Hello,

We make press brake tooling and want to add a double-sided punch holder with a hand lever. It hangs under the ram in a row of others. Our customers change punches many times a shift and lose too much time on bolted clamps. We expect 1,500 a year and want a works cost under €250.

Interfaces are fixed. The ram clamps a 13 x 30 mm tang with a 9 x 3 mm lip groove, and bears on a flat face 40 mm wide behind it, centred on the bend line. In front of the tang the ram's jaw is 5 mm thick at its toe, bevelled up to 15 mm. Punches have a 13 x 30 mm tang with a safety groove; the bend line lies 7 mm behind the tang. Each holder fills 150 mm of the row and puts the punch seat 120 mm under the ram. Neighbours must be levelled from the front, over at least 0.3 mm, in steps of 0.01 mm or finer.

The press gives 1,000 kN per metre. The front punch is changed without tools: one swing of 200° at most, at no more than 150 N. Grip should be at least 8 kN, the same whoever pulls, and should also hold 10 mm pieces of a sectioned punch. A released punch must not drop when knocked, yet must also go in from below. The other side takes a reversed punch now and then; a hand tool is fine there, used from the front.

Keep it under 8.5 kg, and within 120 mm front to back with the handle in any position. Expect oil, scale and a shaking ram.

We mill, turn, grind and cut and bend sheet. Heat treatment, castings, forgings, mouldings, springs and standard parts come from regular suppliers.

Regards

---

**What the press and the operator ask**

The rated load is 1,000 kN/m x 0.15 m = 150 kN, pushing up. It must go straight from punch shoulder to ram without crossing anything that clamps. Clamping is a separate, smaller case: 8 kN on a 13 mm tang. A hand may also heave on the lever; I take 300 N at up to 80 mm, or 24 N m.

**A straight column for 150 kN**

The body is one block with a 14 mm tongue on the bend line. A punch shoulder bears under the tongue and its tang stands in the step beside it, at the front or reversed at the rear. After 1 mm chamfers the seat is 12 x 148 mm, so it sees 150,000 / 1,776 = 85 MPa. The 42CrMo4 bar yields at 750 MPa. The tongue is hardened against wear.

The ram's tang is a separate plate on the front of the block, held by two M10 screws and two slotted pins. It carries weight, not bending force.

**Levelling under full load**

| Option | Result |
|---|---|
| Shims | No setting from the front |
| Two M16 jack screws | 75 kN / 157 mm² = 478 MPa in each |
| Two sliding wedges | 150,000 / 5,237 mm² = 29 MPa on their tops |

Wedges win. They slide on a 5° slope, each moved by an M16 x 2 dial. Two pins in a slot keep a wedge square and allow 3.8 mm of travel: 3.8 x sin 5° = 0.33 mm of height. One of 36 ticks is 2 x tan 5° / 36 = 0.005 mm. A nylon plug brakes each dial against shaking.

**A grip that doesn't depend on the operator**

| Front clamp | For | Against |
|---|---|---|
| Bolted bar | Cheapest | Needs a tool |
| Cam lever | Fast | 2 mm of stroke needs 1 mm of throw; a 20 mm cam then slips below friction 0.10 |
| Screw lever on a rigid stop | Holds itself | Grip follows tang thickness |
| Screw lever on preloaded springs | Holds itself, steady grip | More pieces |

The front plate rocks on two pivots. A clamp screw at the top pushes it off the body, and a land at the bottom presses the tang. The arms are 71 - 39 = 32 mm and 39 - 23.5 = 15.5 mm. A thrust of 5.3 kN gives 5.3 x 32 / 15.5 = 10.9 kN before friction.

A tang 0.1 mm thicker asks for 0.2 mm at the screw. I estimate that plate and pivots give 0.28 mm at full thrust, so alone they would change it by about 4 kN. Disc springs preloaded to 4 kN give another 0.40 mm while rising to 5.3 kN, and cut that change to about 0.6 kN. A fixed pin ends the swing, so the springs set the grip.

The springs go into a 37 mm deep bore in the body. Standing in front of it with their seat and ring, 20 mm in all, they would push the holder past 120 mm.

The screw is Tr18 x 4. From release to lock it turns 179° and moves 2.0 mm. Its lead angle of 4.5° holds by itself down to a friction of about 0.08.

**Holding a released punch**

A sprung strip in each plate hooks into the safety groove. With the lever at its release stop the front strip reaches 2.1 mm in. Ribs let it retreat only 1 mm, so 1.1 mm remains after a knock. The smallest gap is then 13.4 mm, and the punch slides out endwise.

Loading from below needs less hook. Folding a small stop into its slot lets the lever swing on until only 0.8 mm is engaged. The punch then snaps past the strip.

A 10 mm punch piece could miss out if its tang is thin. A urethane bar therefore meets the tang first and is squeezed 0.3 to 0.5 mm before the hard land bears.

**The side used now and then**

A second lever would add about 25 mm behind, making some 123 mm before any tilt, and would double the costliest mechanism. Two M10 screws, reached by an 8 mm key through the front plate, do the job. They pull the rear plate in by 1 mm until its heel meets the body and its land the tang. The land takes about 21 / 36.5 = 58% of their pull, so 8 kN needs about 7 kN per screw. A stud guides the plate and limits its opening.

A central tie screw, normally slack, can let the lever pull the rear plate when a 13 mm spacer fills the front jaw.

**Keeping weight and handle in bounds**

Above the pivots the front plate narrows to a tab round the clamp screw. The tab fits a notch in the mounting plate, so the two share their depth. The rear plate ends with its heel, at 69 mm; carried up to the ram it would add 51 x 150 x 15.7 mm of steel, or 0.9 kg, and leave hardly any margin. The lever is cranked by 13 mm to pass the ram's jaw, clearing its toe by about 4 mm.

**Materials and processes at 1,500 a year**

| Pieces | Material | Process | What it asks of the shape |
|---|---|---|---|
| Body | 42CrMo4 | Mill from bar, harden tongue, grind | Undercuts at the tongue, root radii |
| Clamp plates | 42CrMo4 | Mill, harden and grind lands | Channels open at both ends |
| Mounting plate, wedges | C45 | Mill, grind | Round slot ends; T-slot open to one side |
| Strips | 42CrMo4 | Mill, harden, grind | Straight ramps |
| Clamp screw, pivots, stud, ball washers, dials, stop pin | 42CrMo4 | Turn | Thread reliefs, chip room under sockets |
| Cartridge screw, ring, cup, ring nut, sleeves, lever washer | C45 | Turn | Simple steps |
| Lever, flip stop | 42CrMo4 sheet | Laser; bend the lever | One thickness, bend radius twice that |
| Grip | PVC | Mould on the lever | Even wall, round edges |
| Pressure bars | Urethane | Saw from profile | One section, notched at both ends |
| Coil springs | Spring steel | Coil | At least three active turns |

A forged body would save chips, but its seats and steps would still need milling and grinding, so a die doesn't pay. C45 serves where stresses are low or only the surface has to be hard. The web above the clamp screw may see some 300 MPa, an estimate to be tested, so the plates get the alloy.

Bought: DIN 2093 discs (25 x 12.2 x 1.5, eight in four packs), dowels, slotted pins, screws, nut and washers.

**Building it from the inside out**

1. Stack discs and ring on the cartridge screw and tighten its nut to the shoulder. Insert it, then cup and ring nut.
2. Set the guide pins. Fit flip stop, dials and wedges to the mounting plate, lower it on, screw and pin it.
3. Fit end screws, bars, springs and strips to both plates, then stop pin and clamp screw to the front one.
4. Mount the rear plate with its springs, stud and screws.
5. Mount the front plate on its springs, ball washers and pivots. Add the tie screw.
6. On a gauge tang, put the lever on in the notch that brings full grip at the stop pin. The hub offers one every 15°.

**Check against the brief**

| Target | Verdict |
|---|---|
| Tangs, 150 mm row length, 120 mm height | Met nominally; the locked grip stands about 7 mm past one end, in front of the neighbour |
| Levelling 0.3 mm, steps of 0.01 mm | Met: 0.33 and 0.005 mm, if always set from the same side; the dial's 0.2 mm of play is worth 0.017 mm |
| 1,000 kN/m | Met: 85 MPa at the seat, about 30 MPa on the wedges |
| Swing up to 200° | Met from the release stop: 179°; missed after loading from below: 308°. A lead of 4 x 308 / 200 = 6.2 mm would cure that, but holds itself only above friction 0.12, so I ask the buyer whether 308° will do there |
| Hand force up to 150 N | Met by calculation: 9.2 N m / 80 mm = 115 N at friction 0.12. With poor grease, at 0.17, a lever 5 mm shorter would take about 155 N; this one takes 155 x 75 / 80 = 145 N, still to be measured with poor grease on the thickest tang |
| Grip of 8 kN | To be tested: 10.9 kN before ball-seat friction |
| 10 mm pieces | To be tested; the land would press one with 10,900 / 40 = 270 MPa. The bars reach a thin piece to within 2 mm of the plates' ends; stopped short of the end screws, they would leave the last 6.5 mm bare, most of a 10 mm piece there. They are notched beneath to fit over these screws, which keep a sliding punch from dragging them out |
| No drop when knocked | Met at the release stop: 1.1 mm stays hooked in front, 1 mm at the rear; missed with the stop left folded |
| Loading from below | Met at the front, with the stop folded, but only beside a released neighbour: on the side where the levers open, a locked grip bars the full swing. The lever's locked angle must change; a shorter lever would take over 150 N with poor grease. Missed at the rear: 1 mm stays hooked, so a reversed punch goes in endwise; the buyer must say if that is enough |
| Rear side worked from the front | Met: 8 mm key |
| Under 8.5 kg | Met: 7.5 kg |
| Within 120 mm front to back | Met: about 104 mm with the lever hanging and the plate tilted |
| Oil, scale and a shaking ram | Not shown: the dials are braked, but an oily clamp thread may near the friction of 0.08 at which it lets go. To be tested shaken, with scale in channels and slots; if the lever creeps, it needs a catch at the stop pin |
| Under €250 | Not costed, which must be done for 1,500 a year; served by rear screws, C45, bought discs and a sheet lever |

One risk I don't accept: With the stop folded and the lever fully open, only the strip springs hold the punch, pushing sideways with 35 to 49 N. It must be held by hand, and the stop raised again by hand. If that is forgotten, the next release can drop the punch. The stop must be made to rise by itself once the closing lever has passed it; any sooner, it would bar the lever's way. That takes a spring to raise it and a catch that the lever trips in passing. Both have still to be worked out, and the model that follows doesn't have them.

Nor can this stay: tightening the rear screws on an empty jaw bends the stud, at about 6 N m each by estimate, while clamping takes about 14 N m. The rear plate needs a foot that meets the body's web just above the tang's place before the stud bends; it isn't drawn yet.

Trade-offs I accept:
- The clamp doesn't lift the punch. Its shoulder is seated by hand or by a light stroke on the die.
- The lever reaches 95 mm from its axis, past the 75 mm half length. A neighbour's lever left open can be in its way, so a row is locked in order, starting at the end toward which the levers close, and released in reverse.

The self-raising stop, the changes to lever and rear plate, the costing, the open tests and the buyer's answers must come before the drawings are released.

design.py (build123d, millimetres) builds the pieces and their assembly, and ends with product, the parts list, where each made piece names the folder of its shop programs. Its other words: bodies: what moves as one, the first standing still; joins: how the copies of a body hold; joints: a tree, each at 0 in the pose drawn; after: joints that move first; holds_by: the pair that keeps a setting, or hand, or load; stops: copies that meet at the end of a range; followers: pushed along until they touch; springs: their two ends; order: each copy with the way it comes from, and how far; show: about six seconds of the product at work; stands: false if it is held, hung or bolted down; mounted: what a wall, door or bench holds; pushed: stays until it is moved on; part_of: the larger machine; yearly: how many are made in a year; spec: the ratings, loads, sizes and flows of such a product; lead: screwed in along its way. Part 1 of 2:

FILE: design.py
"""x runs from rear to front, y from the punch seat to the ram, z along the bend line.
Long pieces are drawn about their mid-length, round ones along their own z."""
from math import cos, radians, sqrt, tan

from build123d import *


LENGTH = 150
HEIGHT = 120  # punch seat to ram
EDGE, BODY_EDGE = 0.6, 1  # chamfers of the plates; of body and wedges
ROOT_R = 0.5  # at the roots of the body's steps and of the cartridge's stem
CORE = {2.5: 2.05, 3: 2.5, 5: 4.2, 10: 8.5, 16: 14, 18: 14, 27: 25.5}  # tap drills
PITCH = {2.5: 0.45, 3: 0.5, 5: 0.8, 10: 1.5, 16: 2, 18: 4, 27: 1.5}
BOLT, BOLT_CLEAR, BOLT_CBORE = 10, 11, 18
CHIP_ROOM = 1  # under a broached socket
NECK_D, NECK_L = 7.8, 2  # relief between an M10 thread and its shoulder

# Body. Each side of the tongue is a Euro clamp: tang 13 x 30, bend line 7 behind it.
TANG = 13
TONGUE_X, TONGUE_Y = 7, 30.5  # half width and top of each step
WEB_X, WEB_Y = 12, 51.5
BLOCK_X, BLOCK_Y = 20, 103.5
SLOPE = 5
UNDERCUT_W, UNDERCUT_DEPTH = 3, 0.5
ROW_Y, ROW_PITCH = 39, 25
REAR_ZS = (-ROW_PITCH, ROW_PITCH)
PIVOT_ZS = (-2 * ROW_PITCH, 2 * ROW_PITCH)
AXIS_Y = 71  # lever and cartridge
GUIDE_D, GUIDE_CBORE, GUIDE_DEPTH = 13, 15, 4  # reamed for the rear stud; the counterbore stops its head
REAR_SEAT, REAR_SEAT_D = 1, 16.5  # in web and rear plate; they keep the rear springs above the tang

# Mounting plate. Above the wedges it is a Euro tang, 13 x 30.
MOUNT_T, MOUNT_Y, MOUNT_TOP = TANG, 55, 150
NOTCH_Y, NOTCH_Z, CORNER_R = 87.5, 28, 6
GROOVE_Y, GROOVE_W, GROOVE_DEPTH = 129, 9, 3  # for the lip of the ram's jaw
MOUNT_SCREWS = [(77, -58), (77, 58)]
MOUNT_CBORE_DEPTH = 12
DOWELS = [(65, -66.5), (65, 66.5)]
PIN_D, PIN_L, PIN_IN = 4, 20, 8  # spring pins, and their depth in the body
DIMPLE, DIMPLE_D, DIMPLE_DEPTH = (111, 70), 2.5, 3
MOUNT_FACE = BLOCK_X + MOUNT_T

# Wedges and dials; one wedge to a dial
WEDGE_L, WEDGE_GAP, WEDGE_TRAVEL = 74.8, 1, (-3, 0.8)
KEY_D, KEY_L, KEY_OUT, KEY_XS = 8, 20, 6, (-12, 2)  # two pins keep a wedge square and end its travel
KEY_DEPTH = KEY_L - KEY_OUT  # reamed H7; the m6 pins stand on the floor, and the wedge shuts them in
KEYWAY_W, KEYWAY_DEPTH = 8.05, 6.5  # their slot
KEYWAY_AT = (sum(KEY_XS) - sum(WEDGE_TRAVEL)) / 2
KEYWAY_L = KEY_XS[1] - KEY_XS[0] + KEY_D + WEDGE_TRAVEL[1] - WEDGE_TRAVEL[0]
DIAL_Y, DIAL_ZS = 111, (-LENGTH / 4, LENGTH / 4)
DIAL, DIAL_L, DIAL_SOCKET, DIAL_SOCKET_DEPTH = 16, 12, 8, 5
DIAL_NECK_D, COLLAR_AT, COLLAR_D, COLLAR_T = 9, 18, 13.4, 3  # the collar pushes and pulls the wedge
PLUG_D, PLUG_L, PLUG_AT, PLUG_HOLE, PLUG_DEPTH = 3, 2.5, 7.5, 3.1, 2.65  # nylon brake in the dial's thread
T_SLOT_PLAY, COLLAR_PLAY = 1, 0.1
T_SLOT_X = MOUNT_FACE - COLLAR_AT - COLLAR_T - COLLAR_PLAY
TICKS, TICK_R, TICK_L, TICK_LONG, TICK_EVERY, TICK_W = 36, 9, 2.5, 4, 6, 0.5
INDEX_R, INDEX_D, INDEX_DEPTH = 5.4, 1.2, 0.5  # the dot by which a dial is read

# Flip stop
FLIP_AT, FLIP_HEADING, FLIP_RAISED = (86, 43), 28, 78
FLIP_T, FLIP_R, FLIP_L, FLIP_BELLY, FLIP_TIP_R, FLIP_EYE = 4, 6, 27, 11, 2, 4.3
WAVE_T = 0.5  # friction washer DIN 137 M4
SLOT_W, SLOT_FROM, SLOT_TO, SLOT_R = 4.7, -8.2, 26, 2.05
FINGER_AT, FINGER_D, FINGER_DEPTH = 23, 18, 4
AXLE_L, CRADLE_L, CRADLE_W = 16, 19, 4.2  # the body, behind the stop's heel, keeps the axle in its cradle
AXLE_X = FLIP_R + 0.25  # before the body
CRADLE_DEPTH = AXLE_X + PIN_D / 2

# Clamp plates; x = 0 is the hardened land that bears on the tang
FRONT_X, REAR_X, PLATE_T = 20.3, 21, 15.7  # the rear jaw opens no more than 1, so that its strip always holds
FRONT_H, TAB_Y, TAB_Z, FRONT_TOE = 52, 84.5, 27, 12
REAR_H, HEEL_Y, REAR_TOE, REAR_R = 69, 60, 10.5, 5
BEVEL_Y = 20
LAND_Y, LAND_W, SET_BACK = 23.5, 4, 0.8  # under the land the face stands back, clear of the punch
LAND_FOOT, LAND_TOP = LAND_Y - LAND_W / 2, LAND_Y + LAND_W / 2
LAND_SLOPE = (FRONT_X - TONGUE_X - TANG) / (ROW_Y - LAND_TOP)  # rocked shut, the front land lies flat on the tang
RELIEF, RELIEF_EDGE = 2.7, 1.5
RELIEF_Y = LAND_TOP + RELIEF_EDGE
CHANNEL_W, CHANNEL_DEPTH, STRIP_Y, BAR_Y = 6.5, 6.2, 8.5, 17.2
ROCK_HOLE, TIE_HOLE, TIE_SLACK = 14, 12.5, 0.7  # room for the plate to rock
TIE_L, TIE_THREAD_L, TIE_HEAD_H = 30, 26, 6.5  # a low head, DIN 6912, leaves a thick floor under it
TIE_CBORE_DEPTH = TIE_HEAD_H + TIE_SLACK
BALL_R, BALL_OUT = 10, 4  # pivot seats; their centres lie this far before the plate
SPRING_DROP, SPRING_SEAT_D = 0.6, 17.5  # the springs hang on the pivots, in seats that leave the plate room to rock
ACCESS_D = 7  # lets a key through the rear plate to the pivots
FRONT_FACE = FRONT_X + PLATE_T
BALL_X = FRONT_FACE + BALL_OUT

# Retaining strips and pressure bars
STRIP_L, STRIP_W, STRIP_NOSE, STRIP_BACK, STRIP_R = 149, 6.4, 3, 3.7, 1
TIP_H, FLANK_H, LEAD_H, RAMP_ANGLE = 0.9, 2.6, 2.4, 30  # the nose: a blunt tip on two flanks; the lead-in at its ends
STRIP_TRAVEL = 1
RIB_X, RIB_GAP = CHANNEL_DEPTH - STRIP_TRAVEL, 14  # ribs between the springs guide it and end its travel
STRIP_SCREW, STRIP_PITCH = 3, 46.5
STRIP_ZS = [k * STRIP_PITCH for k in (-1.5, -0.5, 0.5, 1.5)]
SLEEVE_BORE, SLEEVE_D, SLEEVE_L = 3.1, 4.2, 6.5  # the screws are tightened on sleeves, which set the strip's reach
STRIP_CLEAR, STRIP_CBORE, STRIP_HEAD_X = 4.5, 8, STRIP_BACK + SLEEVE_L
POCKET_D, POCKET_X = 6, 8.9
BAR_L, BAR_W, BAR_NOSE, BAR_MITRE = 149, 6, 0.3, 45
BAR_NOTCH_L, BAR_NOTCH_DEPTH = 7, 2.6  # the bar's ends rest on the heads of its screws
BAR_SCREW, BAR_SCREW_L, BAR_TAP, BAR_ZS, BAR_WASHER_T = 2.5, 5, 5.5, (-72, 72), 0.5

# Coil springs: wire, outside, active coils, free length, fitted length
FRONT_SPRING = (1.3, 16, 5, 19, 15)  # light, so that the plate's weight opens the empty jaw against their friction
REAR_SPRING = (1.5, 16, 3, 19, REAR_X + RELIEF + 2 * REAR_SEAT - WEB_X)
STRIP_SPRING = (0.6, 5.6, 3, 7.7, POCKET_X - STRIP_BACK)  # four give 35 N, and 49 N pressed in
SPRING_SEAT = WEB_X + FRONT_SPRING[-1] - FRONT_X

# Pivots and rear stud are shoulder bolts: head and its height, shank and its length, length of the M10 end
PIVOT_HEAD_H, STUD_HEAD_H, STUD_X = 2.5, 3, WEB_X - GUIDE_DEPTH
PIVOT = (16, PIVOT_HEAD_H, 12, BALL_X - PIVOT_HEAD_H - WEB_X, 20)
STUD = (14.6, STUD_HEAD_H, GUIDE_D - 0.06, STUD_X + REAR_X + RELIEF, 12.5)  # head and end
TIP_SOCKET, TIP_SOCKET_DEPTH = 5, 5
STUD_TAP, STUD_DRILL = 16, 20  # for the tie screw
BALL_WASHER_D, BALL_WASHER_BORE = 17, 12.2

# Clamp screw, lever and stop pin
SCREW, SCREW_L = 18, 22  # Tr18 x 4, ISO 2904, greased; its lead angle of 4.5 degrees locks itself
THREAD_ANGLE, THREAD_H, SCREW_ROOT_W, NUT_ROOT_W = 30, 2.25, 1.45, 1.35  # the grooves' roots leave it some play
DOG_D, DOG_L, DOME_H = 13, 1.5, 0.4  # crowned tip
SQUARE_AF, SQUARE_H = 9.5, 3.6
NOTCHES, NOTCH_PLAY = 24, 0.05  # the serrated hub takes the square every 15 degrees, which times the lever
HUB_SCREW, HUB_TAP, HUB_DRILL = 5, 9, 12
LEVER_T, LEVER_W, LEVER_L, HUB_D, NECK_R = 4, 14, 93, 23, 15
LEVER_ANGLE = 4
CRANK_AT, CRANK_RISE, CRANK_ANGLE, CRANK_R = 47, 13, 35, 8  # the crank lifts the grip over the ram's bevelled jaw
GRIP_FROM, GRIP_W, GRIP_T, GRIP_R = 30, 18, 7, 3
CAP_D, CAP_BORE, CAP_T = 20, 5.5, 3
STOP_AT, STOP_AF, STOP_L, STOP_TURN = (51.5, -12), 6, 15, 30
STOP_HOLE, STOP_SHANK_D, STOP_SHANK_L = 5.5, 5.525, 12  # H7/s6, pressed in to the hexagon

# Spring cartridge
MOUTH, MOUTH_DEPTH, BORE_DEPTH = 27, 7, 37
SLIDE_D, SEAT_H, STEM_D, SEAT_SOCKET, SEAT_SOCKET_DEPTH = 25.2, 3.5, 12, 6, 4
DISC_OD, DISC_ID, DISC_T, DISC_CONE, NESTED, PACKS = 25, 12.2, 1.5, 0.28, 2, 4  # the free cone is 0.55: 4 kN of preload
STACK_H = PACKS * (NESTED * DISC_T + DISC_CONE)
RING_T, RING_BORE, NUT_T = 3.5, 12.2, 8.4
STEM_L = STACK_H + RING_T  # the preload nut is tightened on this shoulder
STEM_END = STEM_L + NUT_T
CUP_BORE, CUP_TRAVEL, CUP_NOSE_D, CUP_PROUD = 19.5, 0.8, 12, 1
RING_NUT_T, RING_NUT_BORE, SPANNER_D, SPANNER_R = 5, 12.5, 2.5, 10
STACK_X = BLOCK_X - BORE_DEPTH + SEAT_H
CUP_X = STACK_X + STACK_H + RING_T
TIP_X = BLOCK_X + CUP_PROUD
CUP_L, CUP_SKIRT = TIP_X - CUP_X, BLOCK_X - RING_NUT_T - CUP_X
CUP_DEPTH = STACK_X + STEM_END + CUP_TRAVEL - CUP_X

SLOPE_PLANE = Plane(Pos(0, BLOCK_Y) * Rot(Z=-SLOPE) * Rot(X=-90))
KEY_PLACES = [Pos(Z=z) * SLOPE_PLANE.location * Pos(X=x) for z in DIAL_ZS for x in KEY_XS]
SLOT_PLANE = Plane((MOUNT_FACE, *FLIP_AT), x_dir=(0, tan(radians(FLIP_HEADING)), 1), z_dir=(1, 0, 0))
FLIP_PLANE = Plane(SLOT_PLANE.offset(AXLE_X - MOUNT_T).location * Rot(X=90))
LAND_PLANE = Plane((0, LAND_TOP, 0), z_dir=(1, LAND_SLOPE, 0))
PLUG_PLANE = Plane((0, DIAL / 2, -PLUG_AT), z_dir=(0, 1, 0))
UP = (Align.CENTER, Align.CENTER, Align.MIN)
DOWN = (Align.CENTER, Align.CENTER, Align.MAX)


def front(x, y, z=0):
    """A place whose z axis points to the front."""
    return Location((x, y, z), (0, 90, 0))


def rear(x, y, z=0):
    """A place whose z axis points to the rear."""
    return Location((x, y, z), (0, -90, 0))


def slope_y(x):
    return BLOCK_Y - x * tan(radians(SLOPE))


def both_ends(half):
    """An outline that is symmetric about its first axis."""
    return half + [(y, -z) for y, z in reversed(half)]


def ball_depth(d):
    """How far under its centre a pivot ball is d across."""
    return sqrt(BALL_R**2 - d**2 / 4)


STEPS = [(TONGUE_X, 0), (TONGUE_X, TONGUE_Y), (WEB_X, TONGUE_Y), (WEB_X, WEB_Y), (BLOCK_X, WEB_Y)]
BODY_SECTION = STEPS + [(x, slope_y(x)) for x in (BLOCK_X, -BLOCK_X)] + [(-x, y) for x, y in reversed(STEPS)]
WEDGE_X = BLOCK_X - WEDGE_GAP
WEDGE_SECTION = [(-BLOCK_X, slope_y(-BLOCK_X)), (WEDGE_X, slope_y(WEDGE_X)), (WEDGE_X, HEIGHT), (-BLOCK_X, HEIGHT)]
END = LENGTH / 2
MOUNT_OUTLINE = both_ends([(MOUNT_TOP, END), (MOUNT_Y, END), (MOUNT_Y, NOTCH_Z + NOTCH_Y - MOUNT_Y), (NOTCH_Y, NOTCH_Z)])
FRONT_OUTLINE = both_ends([(TAB_Y, TAB_Z), (FRONT_H, TAB_Z + TAB_Y - FRONT_H), (FRONT_H, END), (0, END)])
REAR_OUTLINE = both_ends([(REAR_H, END), (0, END)])


def body_section():
    with BuildSketch() as section:
        Polygon(*BODY_SECTION, align=None)
        roots = STEPS[1::2]
        chamfer([v for v in vertices() if (abs(v.X), v.Y) not in roots], BODY_EDGE)
        fillet([v for v in vertices() if (abs(v.X), v.Y) in roots], ROOT_R)
    return section.sketch


def make_body():
    with BuildPart() as body:
        add(body_section())
        extrude(amount=END, both=True)
        chamfer(faces().filter_by(Axis.Z).edges(), BODY_EDGE)
        # grinding undercuts at the root of the tongue
        with BuildSketch():
            with Locations((TONGUE_X - UNDERCUT_DEPTH, TONGUE_Y)):
                RectangleRounded(UNDERCUT_W, UNDERCUT_W, ROOT_R, align=(Align.MIN, Align.MAX))
            mirror(about=Plane.YZ)
        extrude(amount=END, both=True, mode=Mode.SUBTRACT)
        with Locations(front(BLOCK_X, AXIS_Y)):
            Hole(CORE[MOUTH] / 2, BORE_DEPTH)
            Hole(MOUTH / 2, MOUTH_DEPTH)
        with Locations([front(WEB_X, ROW_Y, z) for z in PIVOT_ZS]):
            Hole(BOLT / 2)
        with Locations([rear(-WEB_X, ROW_Y, z) for z in REAR_ZS]):
            CounterBoreHole(BOLT_CLEAR / 2, REAR_SEAT_D / 2, REAR_SEAT)
        with Locations(front(WEB_X, ROW_Y)):
            CounterBoreHole(GUIDE_D / 2, GUIDE_CBORE / 2, GUIDE_DEPTH)
        with Locations([rear(-BLOCK_X, *at) for at in MOUNT_SCREWS]):
            CounterBoreHole(BOLT_CLEAR / 2, BOLT_CBORE / 2, MOUNT_CBORE_DEPTH)
        with Locations([front(BLOCK_X, *at) for at in DOWELS]):
            Hole(PIN_D / 2, PIN_IN)
        with Locations(KEY_PLACES):
            Hole(KEY_D / 2, KEY_DEPTH)
    return body.part


def make_wedge():
    with BuildPart() as wedge:
        with BuildSketch():
            Polygon(*WEDGE_SECTION, align=None)
        extrude(amount=WEDGE_L / 2, both=True)
        chamfer(edges().filter_by(Axis.Y), BODY_EDGE)
        chamfer(faces().sort_by(Axis.Y)[-1].edges(), BODY_EDGE)
        with BuildSketch(SLOPE_PLANE):
            with Locations((KEYWAY_AT, 0)):
                SlotOverall(KEYWAY_L, KEYWAY_W)
        extrude(amount=KEYWAY_DEPTH, mode=Mode.SUBTRACT)
        # T-slot for the dial, open toward the ram
        for d, depth in ((COLLAR_D, COLLAR_T + 2 * COLLAR_PLAY), (DIAL_NECK_D, WEDGE_X - T_SLOT_X)):
            with BuildSketch(Plane.YZ.offset(T_SLOT_X)):
                SlotCenterPoint((HEIGHT, 0), (DIAL_Y, 0), d + T_SLOT_PLAY)
            extrude(amount=depth, mode=Mode.SUBTRACT)
    return wedge.part


def plate_face(outline):
    """A plate's outline: corners chamfered at the ends, rounded between them."""
    with BuildSketch() as face:
        Polygon(*outline, align=None)
        between = [v for v in vertices() if abs(v.Y) < END]
        if between:
            fillet(between, CORNER_R)
        chamfer([v for v in vertices() if abs(v.Y) > END - EDGE], EDGE)
    return face.sketch


def make_mounting_plate():
    with BuildPart() as plate:
        with BuildSketch(Plane.YZ.offset(BLOCK_X)):
            add(plate_face(MOUNT_OUTLINE))
        extrude(amount=MOUNT_T)
        chamfer(faces().filter_by(Axis.X).edges(), EDGE)
        with Locations((MOUNT_FACE, GROOVE_Y)):
            Box(2 * GROOVE_DEPTH, GROOVE_W, LENGTH, mode=Mode.SUBTRACT)
        with Locations([front(MOUNT_FACE, *at) for at in MOUNT_SCREWS]):
            Hole(BOLT / 2)
        with Locations([front(MOUNT_FACE, *at) for at in DOWELS]):
            Hole(PIN_D / 2)
        with Locations(front(MOUNT_FACE, *DIMPLE)):
            Hole(DIMPLE_D / 2, DIMPLE_DEPTH)
        # slot, finger recess and cradle of the flip stop
        with BuildSketch(SLOT_PLANE):
            with Locations(((SLOT_FROM + SLOT_TO) / 2, 0)):
                RectangleRounded(SLOT_TO - SLOT_FROM, SLOT_W, SLOT_R)
        extrude(amount=-MOUNT_T, mode=Mode.SUBTRACT)
        with Locations(SLOT_PLANE.location * Pos(FINGER_AT, 0)):
            Hole(FINGER_D / 2, FINGER_DEPTH)
        with BuildSketch(SLOT_PLANE.offset(-MOUNT_T)):
            RectangleRounded(CRADLE_W, CRADLE_L, SLOT_R)
        extrude(amount=CRADLE_DEPTH, mode=Mode.SUBTRACT)
        # dial threads and their scales
        with Locations([front(MOUNT_FACE, DIAL_Y, z) for z in DIAL_ZS]):
            Hole(DIAL / 2)
        with BuildSketch(Plane.YZ.offset(MOUNT_FACE)):
            with Locations([(DIAL_Y, z) for z in DIAL_ZS]):
                for count, length in ((TICKS, TICK_L), (TICKS // TICK_EVERY, TICK_LONG)):
                    with PolarLocations(TICK_R + length / 2, count):
                        Rectangle(length + TICK_W, TICK_W)
        extrude(amount=-0.4 * TICK_W, taper=45, mode=Mode.SUBTRACT)
    return plate.part


def clamp_plate(outline, toe, relief_top):
    """What both clamp plates have: bevel, land, relief, two channels and their screw holes."""
    with BuildPart() as plate:
        with BuildSketch(Plane.YZ):
            add(plate_face(outline))
        extrude(amount=PLATE_T)
        split(bisect_by=Plane((toe, 0, 0), z_dir=(-BEVEL_Y, PLATE_T - toe, 0)))
        outer = [e for e in edges() if min(v.X for v in e.vertices()) > toe - EDGE]
        knee = ShapeList(outer).sort_by_distance((PLATE_T, BEVEL_Y, 0))[0]
        chamfer([e for e in outer if e != knee], EDGE)
        chamfer(faces().sort_by(Axis.X)[0].edges(), EDGE)
        with BuildSketch():
            Polygon((0, LAND_TOP), (RELIEF_EDGE, RELIEF_Y), (RELIEF, RELIEF_Y), (RELIEF, relief_top), (0, relief_top), align=None)
            Polygon((0, 0), (SET_BACK + EDGE, 0), (SET_BACK, EDGE), (SET_BACK, LAND_FOOT), (0, LAND_FOOT), align=None)
            with Locations((0, STRIP_Y), (0, BAR_Y)):
                Rectangle(2 * CHANNEL_DEPTH, CHANNEL_W)
        extrude(amount=END, both=True, mode=Mode.SUBTRACT)
        with Locations([front(PLATE_T, STRIP_Y, z) for z in STRIP_ZS]):
            CounterBoreHole(STRIP_CLEAR / 2, STRIP_CBORE / 2, PLATE_T - STRIP_HEAD_X)
        with Locations([rear(0, STRIP_Y, z) for z in STRIP_ZS]):
            Hole(POCKET_D / 2, POCKET_X)
        with Locations([rear(0, BAR_Y, z) for z in BAR_ZS]):
            CounterBoreHole(CORE[BAR_SCREW] / 2, BAR_SCREW / 2, CHANNEL_DEPTH + BAR_TAP)
    return plate.part


def thread_groove(root_r, root_w, way):
    """One turn of the clamp thread's groove, which opens outward (1) or inward (-1)."""
    deep = THREAD_H + 0.2
    with BuildPart() as groove:
        with BuildSketch(Plane.XZ):
            Polygon(*both_ends([(root_r, root_w / 2), (root_r + way * deep, root_w / 2 + deep * tan(radians(THREAD_ANGLE / 2)))]), align=None)
        sweep(path=Edge.make_helix(PITCH[SCREW], PITCH[SCREW], root_r), is_frenet=True)
    return groove.part


def make_front_plate():
    with BuildPart() as plate:
        add(clamp_plate(FRONT_OUTLINE, FRONT_TOE, TAB_Y))
        split(bisect_by=LAND_PLANE)
        with Locations([front(PLATE_T + BALL_OUT, ROW_Y, z) for z in PIVOT_ZS]):
            Sphere(BALL_R, mode=Mode.SUBTRACT)
            Hole(ROCK_HOLE / 2)
        with Locations([rear(0, ROW_Y, z) for z in PIVOT_ZS]):
            Hole(SPRING_SEAT_D / 2, SPRING_SEAT)
        with Locations([front(PLATE_T, ROW_Y, z) for z in REAR_ZS]):  # key holes to the rear screws
            Hole(BOLT_CBORE / 2)
        with Locations(front(PLATE_T, ROW_Y)):
            CounterBoreHole(TIE_HOLE / 2, BOLT_CBORE / 2, TIE_CBORE_DEPTH)
        with Locations(front(PLATE_T, *STOP_AT)):
            Hole(STOP_HOLE / 2)
        with Locations(front(PLATE_T, AXIS_Y)):
            Hole(CORE[SCREW] / 2)
        groove = thread_groove(CORE[SCREW] / 2 + THREAD_H, NUT_ROOT_W, -1)
        for z in range(-PITCH[SCREW] // 2, SCREW_L - PITCH[SCREW], PITCH[SCREW]):
            add(front(TIP_X - FRONT_X + z, AXIS_Y) * Rot(Z=LEVER_ANGLE) * groove, mode=Mode.SUBTRACT)
    return plate.part


def make_rear_plate():
    with BuildPart() as plate:
        Box(PLATE_T, REAR_H, LENGTH, align=(Align.MIN, Align.MIN, Align.CENTER))
        fillet(edges().filter_by(Axis.Z).group_by(Axis.Y)[-1].sort_by(Axis.X)[-1], REAR_R)
        add(clamp_plate(REAR_OUTLINE, REAR_TOE, HEEL_Y), mode=Mode.INTERSECT)
        with Locations([front(PLATE_T, ROW_Y, z) for z in (0, *REAR_ZS)]):  # tapped for stud and rear screws
            Hole(BOLT / 2)
        with Locations([rear(RELIEF, ROW_Y, z) for z in REAR_ZS]):
            Hole(REAR_SEAT_D / 2, REAR_SEAT)
        with Locations([front(PLATE_T, ROW_Y, z) for z in PIVOT_ZS]):
            Hole(ACCESS_D / 2)
    return plate.part


RAMP = tan(radians(RAMP_ANGLE))
TIP_FOOT = STRIP_W / 2 - FLANK_H * RAMP  # half widths of the tip
TIP_TOP = TIP_FOOT - TIP_H / RAMP


def make_strip():
    """Hooks into the punch's safety groove.

    With the lever at the flip stop it is 2.1 deep, and 1.1 when pressed right in: the punch slides along but cannot fall.
    Wide open it is 0.8 deep: the punch snaps in from below, and pulls out over flank and tip.
    The rear one is never under 2 deep, or 1 when pressed right in: a reversed punch goes in and out at the ends.
    """
    side, end = STRIP_W / 2, STRIP_L / 2
    half = [(STRIP_BACK, side), (TIP_H + FLANK_H - STRIP_NOSE, side), (TIP_H - STRIP_NOSE, TIP_FOOT), (-STRIP_NOSE, TIP_TOP)]
    with BuildPart() as strip:
        with BuildSketch():
            Polygon(*both_ends(half), align=None)
            fillet(vertices().group_by(Axis.X)[-1], STRIP_R)
        extrude(amount=end, both=True)
        with BuildSketch(Plane.XZ):
            Polygon((LEAD_H - STRIP_NOSE, end), (-STRIP_NOSE, end), (-STRIP_NOSE, end - LEAD_H / RAMP), align=None)
            mirror(about=Plane.XZ)
        extrude(amount=side, both=True, mode=Mode.SUBTRACT)
        with Locations((STRIP_BACK - STRIP_R, 0)):  # the back edges are round at the ends only
            Box(2 * STRIP_R, STRIP_W, 2 * STRIP_ZS[-1])
        with Locations([(STRIP_BACK, 0, z + STRIP_PITCH / 2) for z in STRIP_ZS[:-1]]):
            Box(2 * (RIB_X - STRIP_BACK), STRIP_W, STRIP_PITCH - RIB_GAP)
        with Locations([front(STRIP_BACK, 0, z) for z in STRIP_ZS]):
            Hole(STRIP_SCREW / 2)
    return strip.part


def make_pressure_bar():
    """Urethane of 80 Shore A, squeezed 0.3 to 0.5 before the land bears: it holds the thinner pieces of a sectioned punch.

    It is bonded into its channel; its notched ends fit over two screws, which keep a sliding punch from dragging it out.
    """
    side = BAR_W / 2
    with BuildPart() as bar:
        with BuildSketch():
            with BuildLine():
                nose = CenterArc((side - BAR_NOSE, 0), side, 90, 180)
                Polyline(nose @ 1, (CHANNEL_DEPTH, -side), (CHANNEL_DEPTH, side), nose @ 0)
            make_face()
        extrude(amount=BAR_L / 2, both=True)
        with Locations([(CHANNEL_DEPTH, 0, z) for z in BAR_ZS]):
            Box(2 * BAR_NOTCH_DEPTH, CHANNEL_W, BAR_NOTCH_L, mode=Mode.SUBTRACT)
        for way in (1, -1):
            split(bisect_by=Plane((SET_BACK, 0, way * BAR_L / 2), z_dir=(tan(radians(BAR_MITRE)), 0, -way)))
    return bar.part


def hexagon(across_flats, length):
    with BuildPart() as prism:
        with BuildSketch():
            RegularPolygon(across_flats / 2, 6, major_radius=False)
        extrude(amount=length)
    return prism.part


def rim(which):
    """The outer edge at the low (0) or high (-1) end of the round piece that is being built."""
    return edges().filter_by(GeomType.CIRCLE).group_by(Axis.Z)[which].sort_by(SortBy.RADIUS)[-1]


def lead(d):
    """The chamfer at the start of a thread."""
    return round(0.65 * PITCH[d], 1)


def shoulder_bolt(head_d, head_h, shank_d, shank_l, end_l):
    """Tightened onto its shoulder by a socket in the tip."""
    with BuildPart() as bolt:
        Cylinder(head_d / 2, head_h, align=UP)
        Cylinder(shank_d / 2, shank_l, align=DOWN)
        Cylinder(BOLT / 2, shank_l + end_l, align=DOWN)
        chamfer(rim(-1), EDGE)
        chamfer(rim(0), lead(BOLT))
        with Locations((0, 0, -shank_l - NECK_L)):
            add(make_ring(NECK_D, shank_d, NECK_L), mode=Mode.SUBTRACT)
        with Locations((0, 0, -shank_l - end_l)):
            add(hexagon(TIP_SOCKET, TIP_SOCKET_DEPTH), mode=Mode.SUBTRACT)
            Hole(TIP_SOCKET / 2, TIP_SOCKET_DEPTH + CHIP_ROOM)
    return bolt.part


def make_pivot_bolt():
    return shoulder_bolt(*PIVOT)


def make_ball_washer():
    """Drawn about the centre of its ball."""
    with BuildPart() as washer:
        Sphere(BALL_R)
        with Locations((0, 0, -PIVOT_HEAD_H)):
            Cylinder(BALL_WASHER_D / 2, ball_depth(ROCK_HOLE) - PIVOT_HEAD_H, align=DOWN, mode=Mode.INTERSECT)
        Hole(BALL_WASHER_BORE / 2)
    return washer.part


def make_rear_stud():
    """Fast in the rear plate, it slides in the body: it keeps the plate from rocking, and its head ends the opening.

    The rear jaw is clamped by its two screws, with a key from the front. The tie screw in the stud's head is then slack.
    It is drawn up only with a 13 spacer in the front jaw: the front plate then rocks on the spacer, and pulls the stud.
    """
    with BuildPart() as stud:
        add(shoulder_bolt(*STUD))
        with Locations((0, 0, STUD_HEAD_H)):
            Hole(BOLT / 2, STUD_TAP)
            Hole(CORE[BOLT] / 2, STUD_DRILL)
    return stud.part


def make_clamp_screw():
    r, c = SCREW / 2, (SCREW - DOG_D) / 2
    with BuildPart() as screw:
        with BuildSketch(Plane.XZ):
            with BuildLine():
                dome = TangentArc((0, 0), (DOG_D / 2, DOME_H), tangent=(1, 0))
                Polyline(dome @ 1, (DOG_D / 2, DOG_L), (r, DOG_L + c),
                         (r, SCREW_L - BODY_EDGE), (r - BODY_EDGE, SCREW_L), (0, SCREW_L), (0, 0))
            make_face()
        revolve(axis=Axis.Z)
        groove = thread_groove(r - THREAD_H, SCREW_ROOT_W, 1)
        for z in range(0, SCREW_L, PITCH[SCREW]):
            add(Pos(Z=z) * groove, mode=Mode.SUBTRACT)
        with Locations((0, 0, SCREW_L + SQUARE_H)):
            Box(SQUARE_AF, SQUARE_AF, SQUARE_H, align=DOWN)
            Hole(HUB_SCREW / 2, HUB_TAP)
            Hole(CORE[HUB_SCREW] / 2, HUB_DRILL)
    return screw.part


def crank_line():
    """The middle of the lever's thickness, seen from the side."""
    mid, run = LEVER_T / 2, CRANK_RISE / tan(radians(CRANK_ANGLE))
    with BuildLine(Plane.YZ) as line:
        FilletPolyline((-LEVER_L, mid), (CRANK_AT, mid), (CRANK_AT + run, mid + CRANK_RISE),
                       (2 * LEVER_L, mid + CRANK_RISE), radius=CRANK_R + mid)
    return line.wire()


def cranked(thickness):
    """A slab that follows the lever's crank."""
    path = crank_line()
    with BuildPart() as slab:
        with BuildSketch(Plane(path @ 0, x_dir=(1, 0, 0), z_dir=path % 0)):
            Rectangle(2 * HUB_D, thickness)
        sweep(path=path)
    return slab.part


def serration():
    """The corners of the hub's hole: notches and teeth in turn."""
    step, flat = 180 / NOTCHES, (SQUARE_AF + NOTCH_PLAY) / 2
    return [tuple(Vector(flat / cos(radians(45 - k % 2 * step)), 0).rotate(Axis.Z, k * step))[:2] for k in range(2 * NOTCHES)]


def lever_face(length):
    with BuildSketch() as face:
        Circle(HUB_D / 2)
        with Locations((0, length / 2)):
            SlotOverall(length, LEVER_W, rotation=90)
        fillet(vertices().filter_by_position(Axis.Y, 1, HUB_D), NECK_R)
        Polygon(*serration(), align=None, mode=Mode.SUBTRACT)
    return face.sketch


def make_lever():
    with BuildPart() as lever:
        add(lever_face(LEVER_L))
        extrude(amount=CRANK_RISE + LEVER_T)
        add(cranked(LEVER_T), mode=Mode.INTERSECT)
    return lever.part


def make_grip():
    with BuildPart() as grip:
        with BuildSketch():
            with BuildLine():
                tip = CenterArc((0, LEVER_L - LEVER_W / 2), GRIP_W / 2, 0, 180)
                Polyline(tip @ 1, (-GRIP_W / 2, GRIP_FROM), (GRIP_W / 2, GRIP_FROM), tip @ 0)
            make_face()
        extrude(amount=CRANK_RISE + GRIP_T, both=True)
        add(cranked(GRIP_T), mode=Mode.INTERSECT)
        flanks = [f for f in faces() if abs(f.normal_at().Z) < 0.01 and f.center().Y > GRIP_FROM + 1]
        fillet([e for f in flanks for e in f.edges() if abs((e % 0.5).Z) < 0.99], GRIP_R)
        add(make_lever(), mode=Mode.SUBTRACT)
    return grip.part


def make_lever_washer():
    with BuildPart() as washer:
        add(make_ring(CAP_BORE, CAP_D, CAP_T))
        chamfer(rim(-1), EDGE)
    return washer.part


def make_stop_pin():
    with BuildPart() as pin:
        Cylinder((STOP_AF + 1) / 2, STOP_L, align=UP)
        chamfer(rim(-1), BODY_EDGE)
        add(hexagon(STOP_AF, STOP_L), mode=Mode.INTERSECT)
        Cylinder(STOP_SHANK_D / 2, STOP_SHANK_L, align=DOWN)
        chamfer(rim(0), EDGE)
    return pin.part


def make_dial():
    with BuildPart() as dial:
        Cylinder(DIAL / 2, DIAL_L, align=DOWN)
        chamfer([rim(0), rim(-1)], lead(DIAL))
        Cylinder(DIAL_NECK_D / 2, COLLAR_AT, align=DOWN)
        with Locations((0, 0, -COLLAR_AT)):
            Cylinder(COLLAR_D / 2, COLLAR_T, align=DOWN)
        add(hexagon(DIAL_SOCKET, -DIAL_SOCKET_DEPTH), mode=Mode.SUBTRACT)
        Hole(DIAL_SOCKET / 2, DIAL_SOCKET_DEPTH + CHIP_ROOM)
        with Locations((0, INDEX_R)):
            Hole(INDEX_D / 2, INDEX_DEPTH)
        with Locations(PLUG_PLANE):
            Hole(PLUG_HOLE / 2, PLUG_DEPTH)
    return dial.part


def make_dial_plug():
    """The plate's thread presses into it, so that the dial keeps its setting on a shaking ram."""
    with BuildPart() as plug:
        Cylinder(PLUG_D / 2, PLUG_L, align=UP)
    return plug.part


def make_flip_stop():
    """Raised, it halts the lever while the strip still holds the punch; folded, the lever passes."""
    with BuildPart() as stop:
        with BuildSketch():
            with BuildLine():
                eye = CenterArc((0, 0), FLIP_R, 90, 180)
                FilletPolyline(eye @ 1, (FLIP_BELLY, -FLIP_R), (FLIP_L, FLIP_R), eye @ 0, radius=FLIP_TIP_R)
            make_face()
            Circle(FLIP_EYE / 2, mode=Mode.SUBTRACT)
        extrude(amount=FLIP_T)
    return stop.part


def make_cartridge_screw():
    with BuildPart() as screw:
        Cylinder(SLIDE_D / 2, SEAT_H, align=DOWN)
        Cylinder(STEM_D / 2, STEM_L, align=UP)
        with Locations((0, 0, ROOT_R)):  # the undercut clears the first disc's bore as it flattens
            Torus(STEM_D / 2, ROOT_R, mode=Mode.SUBTRACT)
        Cylinder(BOLT / 2, STEM_END, align=UP)
        chamfer(rim(-1), lead(BOLT))
        chamfer(rim(0), EDGE)
        with Locations((0, 0, STEM_L)):
            add(make_ring(NECK_D, STEM_D, NECK_L), mode=Mode.SUBTRACT)
        with Locations((0, 0, -SEAT_H)):
            add(hexagon(SEAT_SOCKET, SEAT_SOCKET_DEPTH), mode=Mode.SUBTRACT)
            Hole(SEAT_SOCKET / 2, SEAT_SOCKET_DEPTH + CHIP_ROOM)
    return screw.part


def make_sliding_ring():
    """Its thickness is ground to suit the height of its discs under the preload."""
    return make_ring(RING_BORE, SLIDE_D, RING_T)


def make_push_cup():
    """Passes the clamp screw's thrust over the preload nut to the discs."""
    with BuildPart() as cup:
        Cylinder(SLIDE_D / 2, CUP_SKIRT, align=UP)
        Cylinder(CUP_NOSE_D / 2, CUP_L, align=UP)
        chamfer(rim(-1), EDGE)
        Hole(CUP_BORE / 2, CUP_DEPTH)
    return cup.part


def make_ring_nut():
    with BuildPart() as nut:
        add(make_ring(RING_NUT_BORE, MOUTH, RING_NUT_T))
        chamfer(rim(0), lead(MOUTH))
        with PolarLocations(SPANNER_R, 2):
            Hole(SPANNER_D / 2)
    return nut.part


def coil_room(wire, outside, coils, free, fitted):
    return make_ring(outside - 2 * wire, outside, fitted)


def make_front_spring():
    return coil_room(*FRONT_SPRING)


def make_rear_spring():
    return coil_room(*REAR_SPRING)


def make_strip_spring():
    return coil_room(*STRIP_SPRING)


def make_strip_sleeve():
    return make_ring(SLEEVE_BORE, SLEEVE_D, SLEEVE_L)


def make_ring(bore, outside, thickness):
    with BuildPart() as ring:
        Cylinder(outside / 2, thickness, align=UP)
        Hole(bore / 2)
    return ring.part


# Bought parts
def make_cap_screw(length, head=BOLT):
    with BuildPart() as screw:
        Cylinder(0.8 * BOLT, head, align=UP)
        Cylinder(BOLT / 2, length, align=DOWN)
        chamfer([rim(0), rim(-1)], 0.8)
        with PolarLocations(0.8 * BOLT, 48):  # knurl
            Box(0.25, 0.25, head, rotation=(0, 0, 45), align=UP, mode=Mode.SUBTRACT)
        with Locations((0, 0, head)):
            add(hexagon(0.8 * BOLT, -0.6 * head), mode=Mode.SUBTRACT)
    return screw.part


def make_button_screw(d, length, key):
    with BuildPart() as screw:
        with BuildSketch(Plane.XZ):
            with BuildLine():
                dome = RadiusArc((0.38 * d, 0.55 * d), (0.95 * d, 0.08 * d), d)
                Polyline(dome @ 1, (0.95 * d, 0), (d / 2, 0), (d / 2, -length), (0, -length), (0, 0.55 * d), dome @ 0)
            make_face()
        revolve(axis=Axis.Z)
        with Locations((0, 0, 0.55 * d)):
            add(hexagon(key, -0.35 * d), mode=Mode.SUBTRACT)
    return screw.part


def make_pan_screw():
    with BuildPart() as screw:
        Cylinder(BAR_SCREW, 2.1, align=UP)
        fillet(rim(-1), 1)
        Cylinder(BAR_SCREW / 2, BAR_SCREW_L, align=DOWN)
        with Locations(Pos(Z=2.1), Pos(Z=2.1) * Rot(Z=90)):
            Box(2.6, 0.6, 2.4, mode=Mode.SUBTRACT)
    return screw.part


def make_nut():
    with BuildPart() as nut:
        add(hexagon(16, NUT_T))
        Hole(BOLT / 2)
    return nut.part


def make_spring_pin(d, length, taper):
    with BuildPart() as pin:
        Cylinder(d / 2, length, align=DOWN)
        chamfer(edges().filter_by(GeomType.CIRCLE), taper, 0.1 * d)
        Hole(0.3 * d)
        Box(0.12 * d, d, length, align=(Align.CENTER, Align.MAX, Align.MAX), mode=Mode.SUBTRACT)
    return pin.part


def make_dowel(d, length):
    with BuildPart() as dowel:
        Cylinder(d / 2, length, align=UP)
        chamfer([rim(0), rim(-1)], 0.1 * d)
    return dowel.part


def make_disc_stack():
    # four packs of two nested discs, face to face at their preloaded height, as one solid
    inner, outer, land, pack = DISC_ID / 2, DISC_OD / 2, 0.5, NESTED * DISC_T
    with BuildPart() as stack:
        with BuildSketch(Plane.XZ):
            for k in range(PACKS):
                low = k * (pack + DISC_CONE)
                zi, zo = (low, low + DISC_CONE) if k % 2 else (low + DISC_CONE, low)
                under = [(inner, zi), (inner + land, zi), (outer - land, zo), (outer, zo)]
                Polygon(*under, *[(r, z + pack) for r, z in reversed(under)], align=None)
        revolve(axis=Axis.Z)
    return stack.part

if __name__ == "__main__":
    mid = Pos(Z=END)
    plates = front_plate, rear_plate = mid * Pos(FRONT_X, 0), mid * Rot(Y=180) * Pos(REAR_X, 0)
    hub = mid * front(TIP_X + SCREW_L, AXIS_Y) * Rot(Z=LEVER_ANGLE)
    flip = mid * FLIP_PLANE.location
    wedge, dial, pin = make_wedge(), make_dial(), make_spring_pin(PIN_D, PIN_L, 0.75)
    key, plug = make_dowel(KEY_D, KEY_L), make_dial_plug()
    strip, bar, pivot, ball = make_strip(), make_pressure_bar(), make_pivot_bolt(), make_ball_washer()
    front_spring, rear_spring, strip_spring = make_front_spring(), make_rear_spring(), make_strip_spring()
    mount_screw, rear_screw = make_cap_screw(40), make_cap_screw(45)
    strip_screw, bar_screw = make_button_screw(STRIP_SCREW, 10, 2), make_pan_screw()
    bar_washer, sleeve = make_ring(2.7, 6, BAR_WASHER_T), make_strip_sleeve()
    assembly = Compound(children=[
        mid * make_body(),  # Body-1
        mid * make_mounting_plate(),  # Mounting plate-1
        *[mid * rear(MOUNT_CBORE_DEPTH - BLOCK_X, *at) * mount_screw for at in MOUNT_SCREWS],  # Mounting screw
        *[mid * rear(BLOCK_X - PIN_IN, *at) * pin for at in DOWELS],  # Slotted pin
        *[mid * place * Pos(Z=KEY_OUT - KEY_L) * key for place in KEY_PLACES],  # Guide pin
        *[mid * Pos(Z=z) * wedge for z in DIAL_ZS],  # Wedge
        *[mid * front(MOUNT_FACE, DIAL_Y, z) * dial for z in DIAL_ZS],  # Dial screw
        *[mid * front(MOUNT_FACE, DIAL_Y, z) * PLUG_PLANE.offset(-PLUG_DEPTH).location * plug for z in DIAL_ZS],  # Dial plug
        flip * Pos(Z=-AXLE_L / 2) * make_dowel(PIN_D, AXLE_L),  # Flip axle-1
        flip * Pos(Z=-SLOT_W / 2) * Rot(Z=FLIP_RAISED) * make_flip_stop(),  # Flip stop-1
        flip * Pos(Z=FLIP_T - SLOT_W / 2) * make_ring(4.3, 9, WAVE_T),  # Wave washer-1
        mid * front(STACK_X, AXIS_Y) * make_cartridge_screw(),  # Cartridge screw-1
        mid * front(STACK_X, AXIS_Y) * make_disc_stack(),  # Disc spring stack-1
        mid * front(STACK_X + STACK_H, AXIS_Y) * make_sliding_ring(),  # Sliding ring-1
        mid * front(CUP_X, AXIS_Y) * make_nut(),  # Preload nut-1
        mid * front(CUP_X, AXIS_Y) * make_push_cup(),  # Push cup-1
        mid * front(BLOCK_X - RING_NUT_T, AXIS_Y) * make_ring_nut(),  # Ring nut-1
        front_plate * make_front_plate(),  # Front plate-1
        rear_plate * make_rear_plate(),  # Rear plate-1
        *[p * Pos(0, STRIP_Y) * strip for p in plates],  # Retaining strip
        *[p * front(STRIP_HEAD_X, STRIP_Y, z) * strip_screw for p in plates for z in STRIP_ZS],  # Strip screw
        *[p * front(STRIP_BACK, STRIP_Y, z) * strip_spring for p in plates for z in STRIP_ZS],  # Strip spring
        *[p * front(STRIP_BACK, STRIP_Y, z) * sleeve for p in plates for z in STRIP_ZS],  # Strip sleeve
        *[p * Pos(0, BAR_Y) * bar for p in plates],  # Pressure bar
        *[p * rear(CHANNEL_DEPTH, BAR_Y, z) * bar_washer for p in plates for z in BAR_ZS],  # Bar washer
        *[p * rear(CHANNEL_DEPTH - BAR_WASHER_T, BAR_Y, z) * bar_screw for p in plates for z in BAR_ZS],  # Bar screw
        *[mid * front(BALL_X - PIVOT_HEAD_H, ROW_Y, z) * pivot for z in PIVOT_ZS],  # Pivot bolt
        *[mid * front(BALL_X, ROW_Y, z) * ball for z in PIVOT_ZS],  # Spherical washer
        *[mid * front(WEB_X, ROW_Y - SPRING_DROP, z) * front_spring for z in PIVOT_ZS],  # Front spring
        *[mid * rear(REAR_SEAT - WEB_X, ROW_Y, z) * rear_spring for z in REAR_ZS],  # Rear spring
        *[mid * front(WEB_X, ROW_Y, z) * rear_screw for z in REAR_ZS],  # Rear screw
        mid * front(STUD_X, ROW_Y) * make_rear_stud(),  # Rear stud-1
        mid * front(FRONT_FACE - TIE_HEAD_H, ROW_Y) * make_cap_screw(TIE_L, TIE_HEAD_H),  # Tie screw, thread lock-1
        hub * Pos(Z=-SCREW_L) * make_clamp_screw(),  # Clamp screw-1
        hub * make_lever(),  # Lever-1
        hub * make_grip(),  # Grip-1
        hub * Pos(Z=LEVER_T) * make_lever_washer(),  # Lever washer-1
        hub * Pos(Z=LEVER_T + CAP_T) * make_button_screw(HUB_SCREW, 10, 3),  # Lever screw-1
        mid * front(FRONT_FACE, *STOP_AT) * Rot(Z=STOP_TURN) * make_stop_pin(),  # Stop pin-1
    ])


def copies(name, *numbers):
    return [f"{name}-{n}" for n in numbers]


def thread(male, d, start, end):
    return {"male": male, "d": d, "pitch": PITCH[d], "from": start, "to": end}


def end_thread(head_d, head_h, shank_d, shank_l, end_l):
    return thread(True, BOLT, [0, 0, -shank_l - end_l], [0, 0, -shank_l - NECK_L])


def made(folder, material, *threads, finish="blackened steel"):
    return {"folder": folder, "material": material, "finish": finish, "threads": list(threads)}


def bought(name, finish="blackened steel", **more):
    return {"bought": name, "finish": finish, **more}


def put(names, way, travel):
    return {"put": names, "from": way, "travel": travel}


def plate_steps(plate, n, inward):
    """Pressure bar and sprung strip go into a clamp plate."""
    two, four, outward = (2 * n - 1, 2 * n), range(4 * n - 3, 4 * n + 1), [-k for k in inward]
    return [{"put": [plate]}, put(copies("Bar washer", *two), inward, 15), put(copies("Bar screw", *two), inward, 20),
            put(copies("Pressure bar", n), inward, 15), put(copies("Strip spring", *four), inward, 15),
            put(copies("Retaining strip", n), inward, 15), put(copies("Strip sleeve", *four), outward, 15),
            put(copies("Strip screw", *four), outward, 20)]


C45, ALLOY = "steel C45", "alloy steel 42CrMo4"  # the alloy bar is +QT, yield 750, and the sheet annealed
FORE, AFT = [1, 0, 0], [-1, 0, 0]
REAR_TRAVEL = REAR_X - BLOCK_X
REAR_TURN, TIE_TURN = 360 * REAR_TRAVEL / PITCH[BOLT], 360 * (REAR_TRAVEL + TIE_SLACK) / PITCH[BOLT]
LOCKED, RELEASED, WIDE_OPEN = -126.3, 53, 181.3  # lever at the stop pin, at the flip stop, at the pin's other side
FOLDED, UPRIGHT = -79, 14
THRUST = 5300  # locked on a tang: of the screw's last 0.68, the discs take 0.40 and plate and pivots 0.28
GRIP_FORCE = round(THRUST * (AXIS_Y - ROW_Y) / (ROW_Y - LAND_Y))

product = {
    "name": "Double-sided lever punch holder for a press brake",
    "yearly": 1500,
    "part_of": "press brake",
    "stands": False,
    "mounted": ["Mounting plate-1"],  # in the ram's jaw; the bending load goes into the ram through the wedges
    "pieces": {
        "Body": made("body", ALLOY, thread(False, MOUTH, [BLOCK_X, AXIS_Y, 0], [BLOCK_X - MOUTH_DEPTH, AXIS_Y, 0]),
                     *[thread(False, BOLT, [WEB_X, ROW_Y, z], [-WEB_X, ROW_Y, z]) for z in PIVOT_ZS], finish="steel"),
        "Mounting plate": made("mounting_plate", C45,
                               *[thread(False, DIAL, [MOUNT_FACE, DIAL_Y, z], [BLOCK_X, DIAL_Y, z]) for z in DIAL_ZS]),
        "Wedge": made("wedge", C45, finish="steel"),
        "Dial screw": made("dial_screw", ALLOY, thread(True, DIAL, [0, 0, 0], [0, 0, -DIAL_L])),
        "Dial plug": made("dial_plug", "PA6", finish="white plastic"),
        "Flip stop": made("flip_stop", ALLOY),
        "Front plate": made("front_plate", ALLOY),
        "Rear plate": made("rear_plate", ALLOY, thread(False, BOLT, [PLATE_T, ROW_Y, 0], [RELIEF, ROW_Y, 0])),
        "Retaining strip": made("retaining_strip", ALLOY, finish="steel"),
        "Pressure bar": made("pressure_bar", "rubber PU", finish="black rubber"),
        "Strip sleeve": made("strip_sleeve", C45),
        "Pivot bolt": made("pivot_bolt", ALLOY, end_thread(*PIVOT)),
        "Spherical washer": made("spherical_washer", ALLOY),
        "Rear stud": made("rear_stud", ALLOY, end_thread(*STUD)),
        "Clamp screw": made("clamp_screw", ALLOY),
        "Lever": made("lever", ALLOY),
        "Grip": made("grip", "PVC", finish="#f0301e plastic"),  # plasticised PVC
        "Lever washer": made("lever_washer", C45),
        "Stop pin": made("stop_pin", ALLOY),
        "Cartridge screw": made("cartridge_screw", C45, thread(True, BOLT, [0, 0, STEM_END], [0, 0, STEM_L + NECK_L])),
        "Sliding ring": made("sliding_ring", C45),
        "Push cup": made("push_cup", C45),
        "Ring nut": made("ring_nut", C45, thread(True, MOUTH, [0, 0, 0], [0, 0, RING_NUT_T])),
        "Front spring": made("front_spring", "spring steel"),
        "Rear spring": made("rear_spring", "spring steel"),
        "Strip spring": made("strip_spring", "spring steel"),
        "Disc spring stack": bought("disc spring DIN 2093 A, 25 x 12.2 x 1.5, stack of 4 x 2, 5860 N",
                                    material="spring steel 51CrV4", grams=35),
        "Slotted pin": bought("slotted spring pin ISO 8752 4 x 20, heavy duty, 11.24 kN", "steel", material="spring steel", grams=1.2),
        "Guide pin": bought("hardened dowel pin 8 m6 x 20, steel, ISO 8734", "steel", material="hardened steel, 60 HRC", grams=7.9),
        "Mounting screw": bought("ISO4762 M10x40"),
        "Rear screw": bought("ISO4762 M10x45"),
        "Tie screw, thread lock": bought("low head cap screw DIN 6912 M10 x 30, with locking patch", material="steel", grams=23,
                                         threads=[thread(True, BOLT, [0, 0, TIE_THREAD_L - TIE_L], [0, 0, -TIE_L])]),
        "Lever screw": bought("ISO7380 M5x10"),
        "Strip screw": bought("ISO7380 M3x10"),
        "Bar screw": bought("ISO7045 M2.5x5", "zinc steel"),
        "Bar washer": bought("ISO7089 M2.5", "zinc steel"),
        "Preload nut": bought("ISO4032 M10"),
        "Flip axle": bought("ISO2338 4x16", "steel"),
        "Wave washer": bought("DIN137 M4"),
    },
    "bodies": {
        "frame": ["Body-1"],
        "front jaw": ["Front plate-1", "Stop pin-1", "Pressure bar-1", *copies("Bar washer", 1, 2), *copies("Bar screw", 1, 2)],
        "rear jaw": ["Rear plate-1", "Rear stud-1", "Pressure bar-2", *copies("Bar washer", 3, 4), *copies("Bar screw", 3, 4)],
        "lever": ["Clamp screw-1", "Lever-1", "Grip-1", "Lever washer-1", "Lever screw-1"],
        "front strip": ["Retaining strip-1", *copies("Strip screw", 1, 2, 3, 4), *copies("Strip sleeve", 1, 2, 3, 4)],
        "rear strip": ["Retaining strip-2", *copies("Strip screw", 5, 6, 7, 8), *copies("Strip sleeve", 5, 6, 7, 8)],
        "cup": ["Push cup-1", "Sliding ring-1"],
        "flip stop": ["Flip stop-1"],
        "tie screw": ["Tie screw, thread lock-1"],
        **{f"rear screw {n}": [f"Rear screw-{n}"] for n in (1, 2)},
        **{f"wedge {n}": [f"Wedge-{n}"] for n in (1, 2)},
        **{f"dial {n}": [f"Dial screw-{n}", f"Dial plug-{n}"] for n in (1, 2)},
    },
    "joints": [
        {"name": "front jaw", "type": "hinge", "on": "frame", "moves": "front jaw", "at": [BALL_X, ROW_Y, END],
         "axis": [0, 0, 1], "range": [-2.7, 3.6]},
        {"name": "lever", "type": "screw", "on": "front jaw", "moves": "lever", "at": [FRONT_FACE, AXIS_Y, END], "axis": FORE,
         "pitch": PITCH[SCREW], "range": [LOCKED, WIDE_OPEN], "after": {"flip stop": FOLDED}},
        {"name": "cup", "type": "slide", "on": "frame", "moves": "cup", "at": [CUP_X, AXIS_Y, END], "axis": AFT,
         "range": [0, CUP_TRAVEL]},
        {"name": "flip stop", "type": "hinge", "on": "frame", "moves": "flip stop", "at": FLIP_PLANE.origin + (0, 0, END),
         "axis": FLIP_PLANE.z_dir, "range": [FOLDED, UPRIGHT], "holds_by": ["Wave washer-1", "Flip stop-1"]},
        {"name": "rear jaw", "type": "slide", "on": "frame", "moves": "rear jaw", "at": [-REAR_X, ROW_Y, END], "axis": FORE,
         "range": [0, REAR_TRAVEL]},
        *[{"name": f"rear screw {n}", "type": "screw", "on": "rear jaw", "moves": f"rear screw {n}", "at": [-REAR_X, ROW_Y, END + z],
           "axis": AFT, "pitch": PITCH[BOLT], "range": [0, REAR_TURN], "after": {"rear screw 1": REAR_TURN} if n == 2 else {}}
          for n, z in enumerate(REAR_ZS, 1)],
        {"name": "tie screw", "type": "screw", "on": "rear jaw", "moves": "tie screw", "at": [STUD_X, ROW_Y, END], "axis": AFT,
         "pitch": PITCH[BOLT], "range": [0, TIE_TURN], "after": {"rear screw 1": REAR_TURN, "rear screw 2": REAR_TURN}},
        *[{"name": f"{side} strip", "type": "slide", "on": f"{side} jaw", "moves": f"{side} strip", "at": [x, STRIP_Y, END],
           "axis": way, "range": [0, STRIP_TRAVEL]} for side, x, way in (("front", FRONT_X, FORE), ("rear", -REAR_X, AFT))],
        *[{"name": f"wedge {n}", "type": "slide", "on": "frame", "moves": f"wedge {n}", "at": [0, BLOCK_Y, END + z],
           "axis": SLOPE_PLANE.x_dir, "range": WEDGE_TRAVEL} for n, z in enumerate(DIAL_ZS, 1)],
        *[{"name": f"dial {n}", "type": "screw", "on": "frame", "moves": f"dial {n}", "at": [MOUNT_FACE, DIAL_Y, END + z],
           "axis": AFT, "pitch": PITCH[DIAL], "range": sorted(-360 * t / PITCH[DIAL] for t in WEDGE_TRAVEL)}
          for n, z in enumerate(DIAL_ZS, 1)],
    ],
    "joins": [
        *[[f"Slotted pin-{n}", part, "press"] for n in (1, 2) for part in ("Body-1", "Mounting plate-1")],
        *[[f"Guide pin-{n}", "Body-1", "press"] for n in (1, 2, 3, 4)], ["Stop pin-1", "Front plate-1", "press"],
        ["Grip-1", "Lever-1", "overmould"], ["Pressure bar-1", "Front plate-1", "glue"], ["Pressure bar-2", "Rear plate-1", "glue"],
        ["Ring nut-1", "Body-1", "glue"], ["Preload nut-1", "Cartridge screw-1", "glue"], ["Lever screw-1", "Clamp screw-1", "glue"],
        *[[f"Pivot bolt-{n}", "Body-1", "glue"] for n in (1, 2)], ["Rear stud-1", "Rear plate-1", "glue"],
        *[[f"Strip screw-{n + 1}", f"Retaining strip-{n // 4 + 1}", "glue"] for n in range(8)],
        *[[f"Bar screw-{n}", "Front plate-1" if n < 3 else "Rear plate-1", "glue"] for n in (1, 2, 3, 4)],
    ],
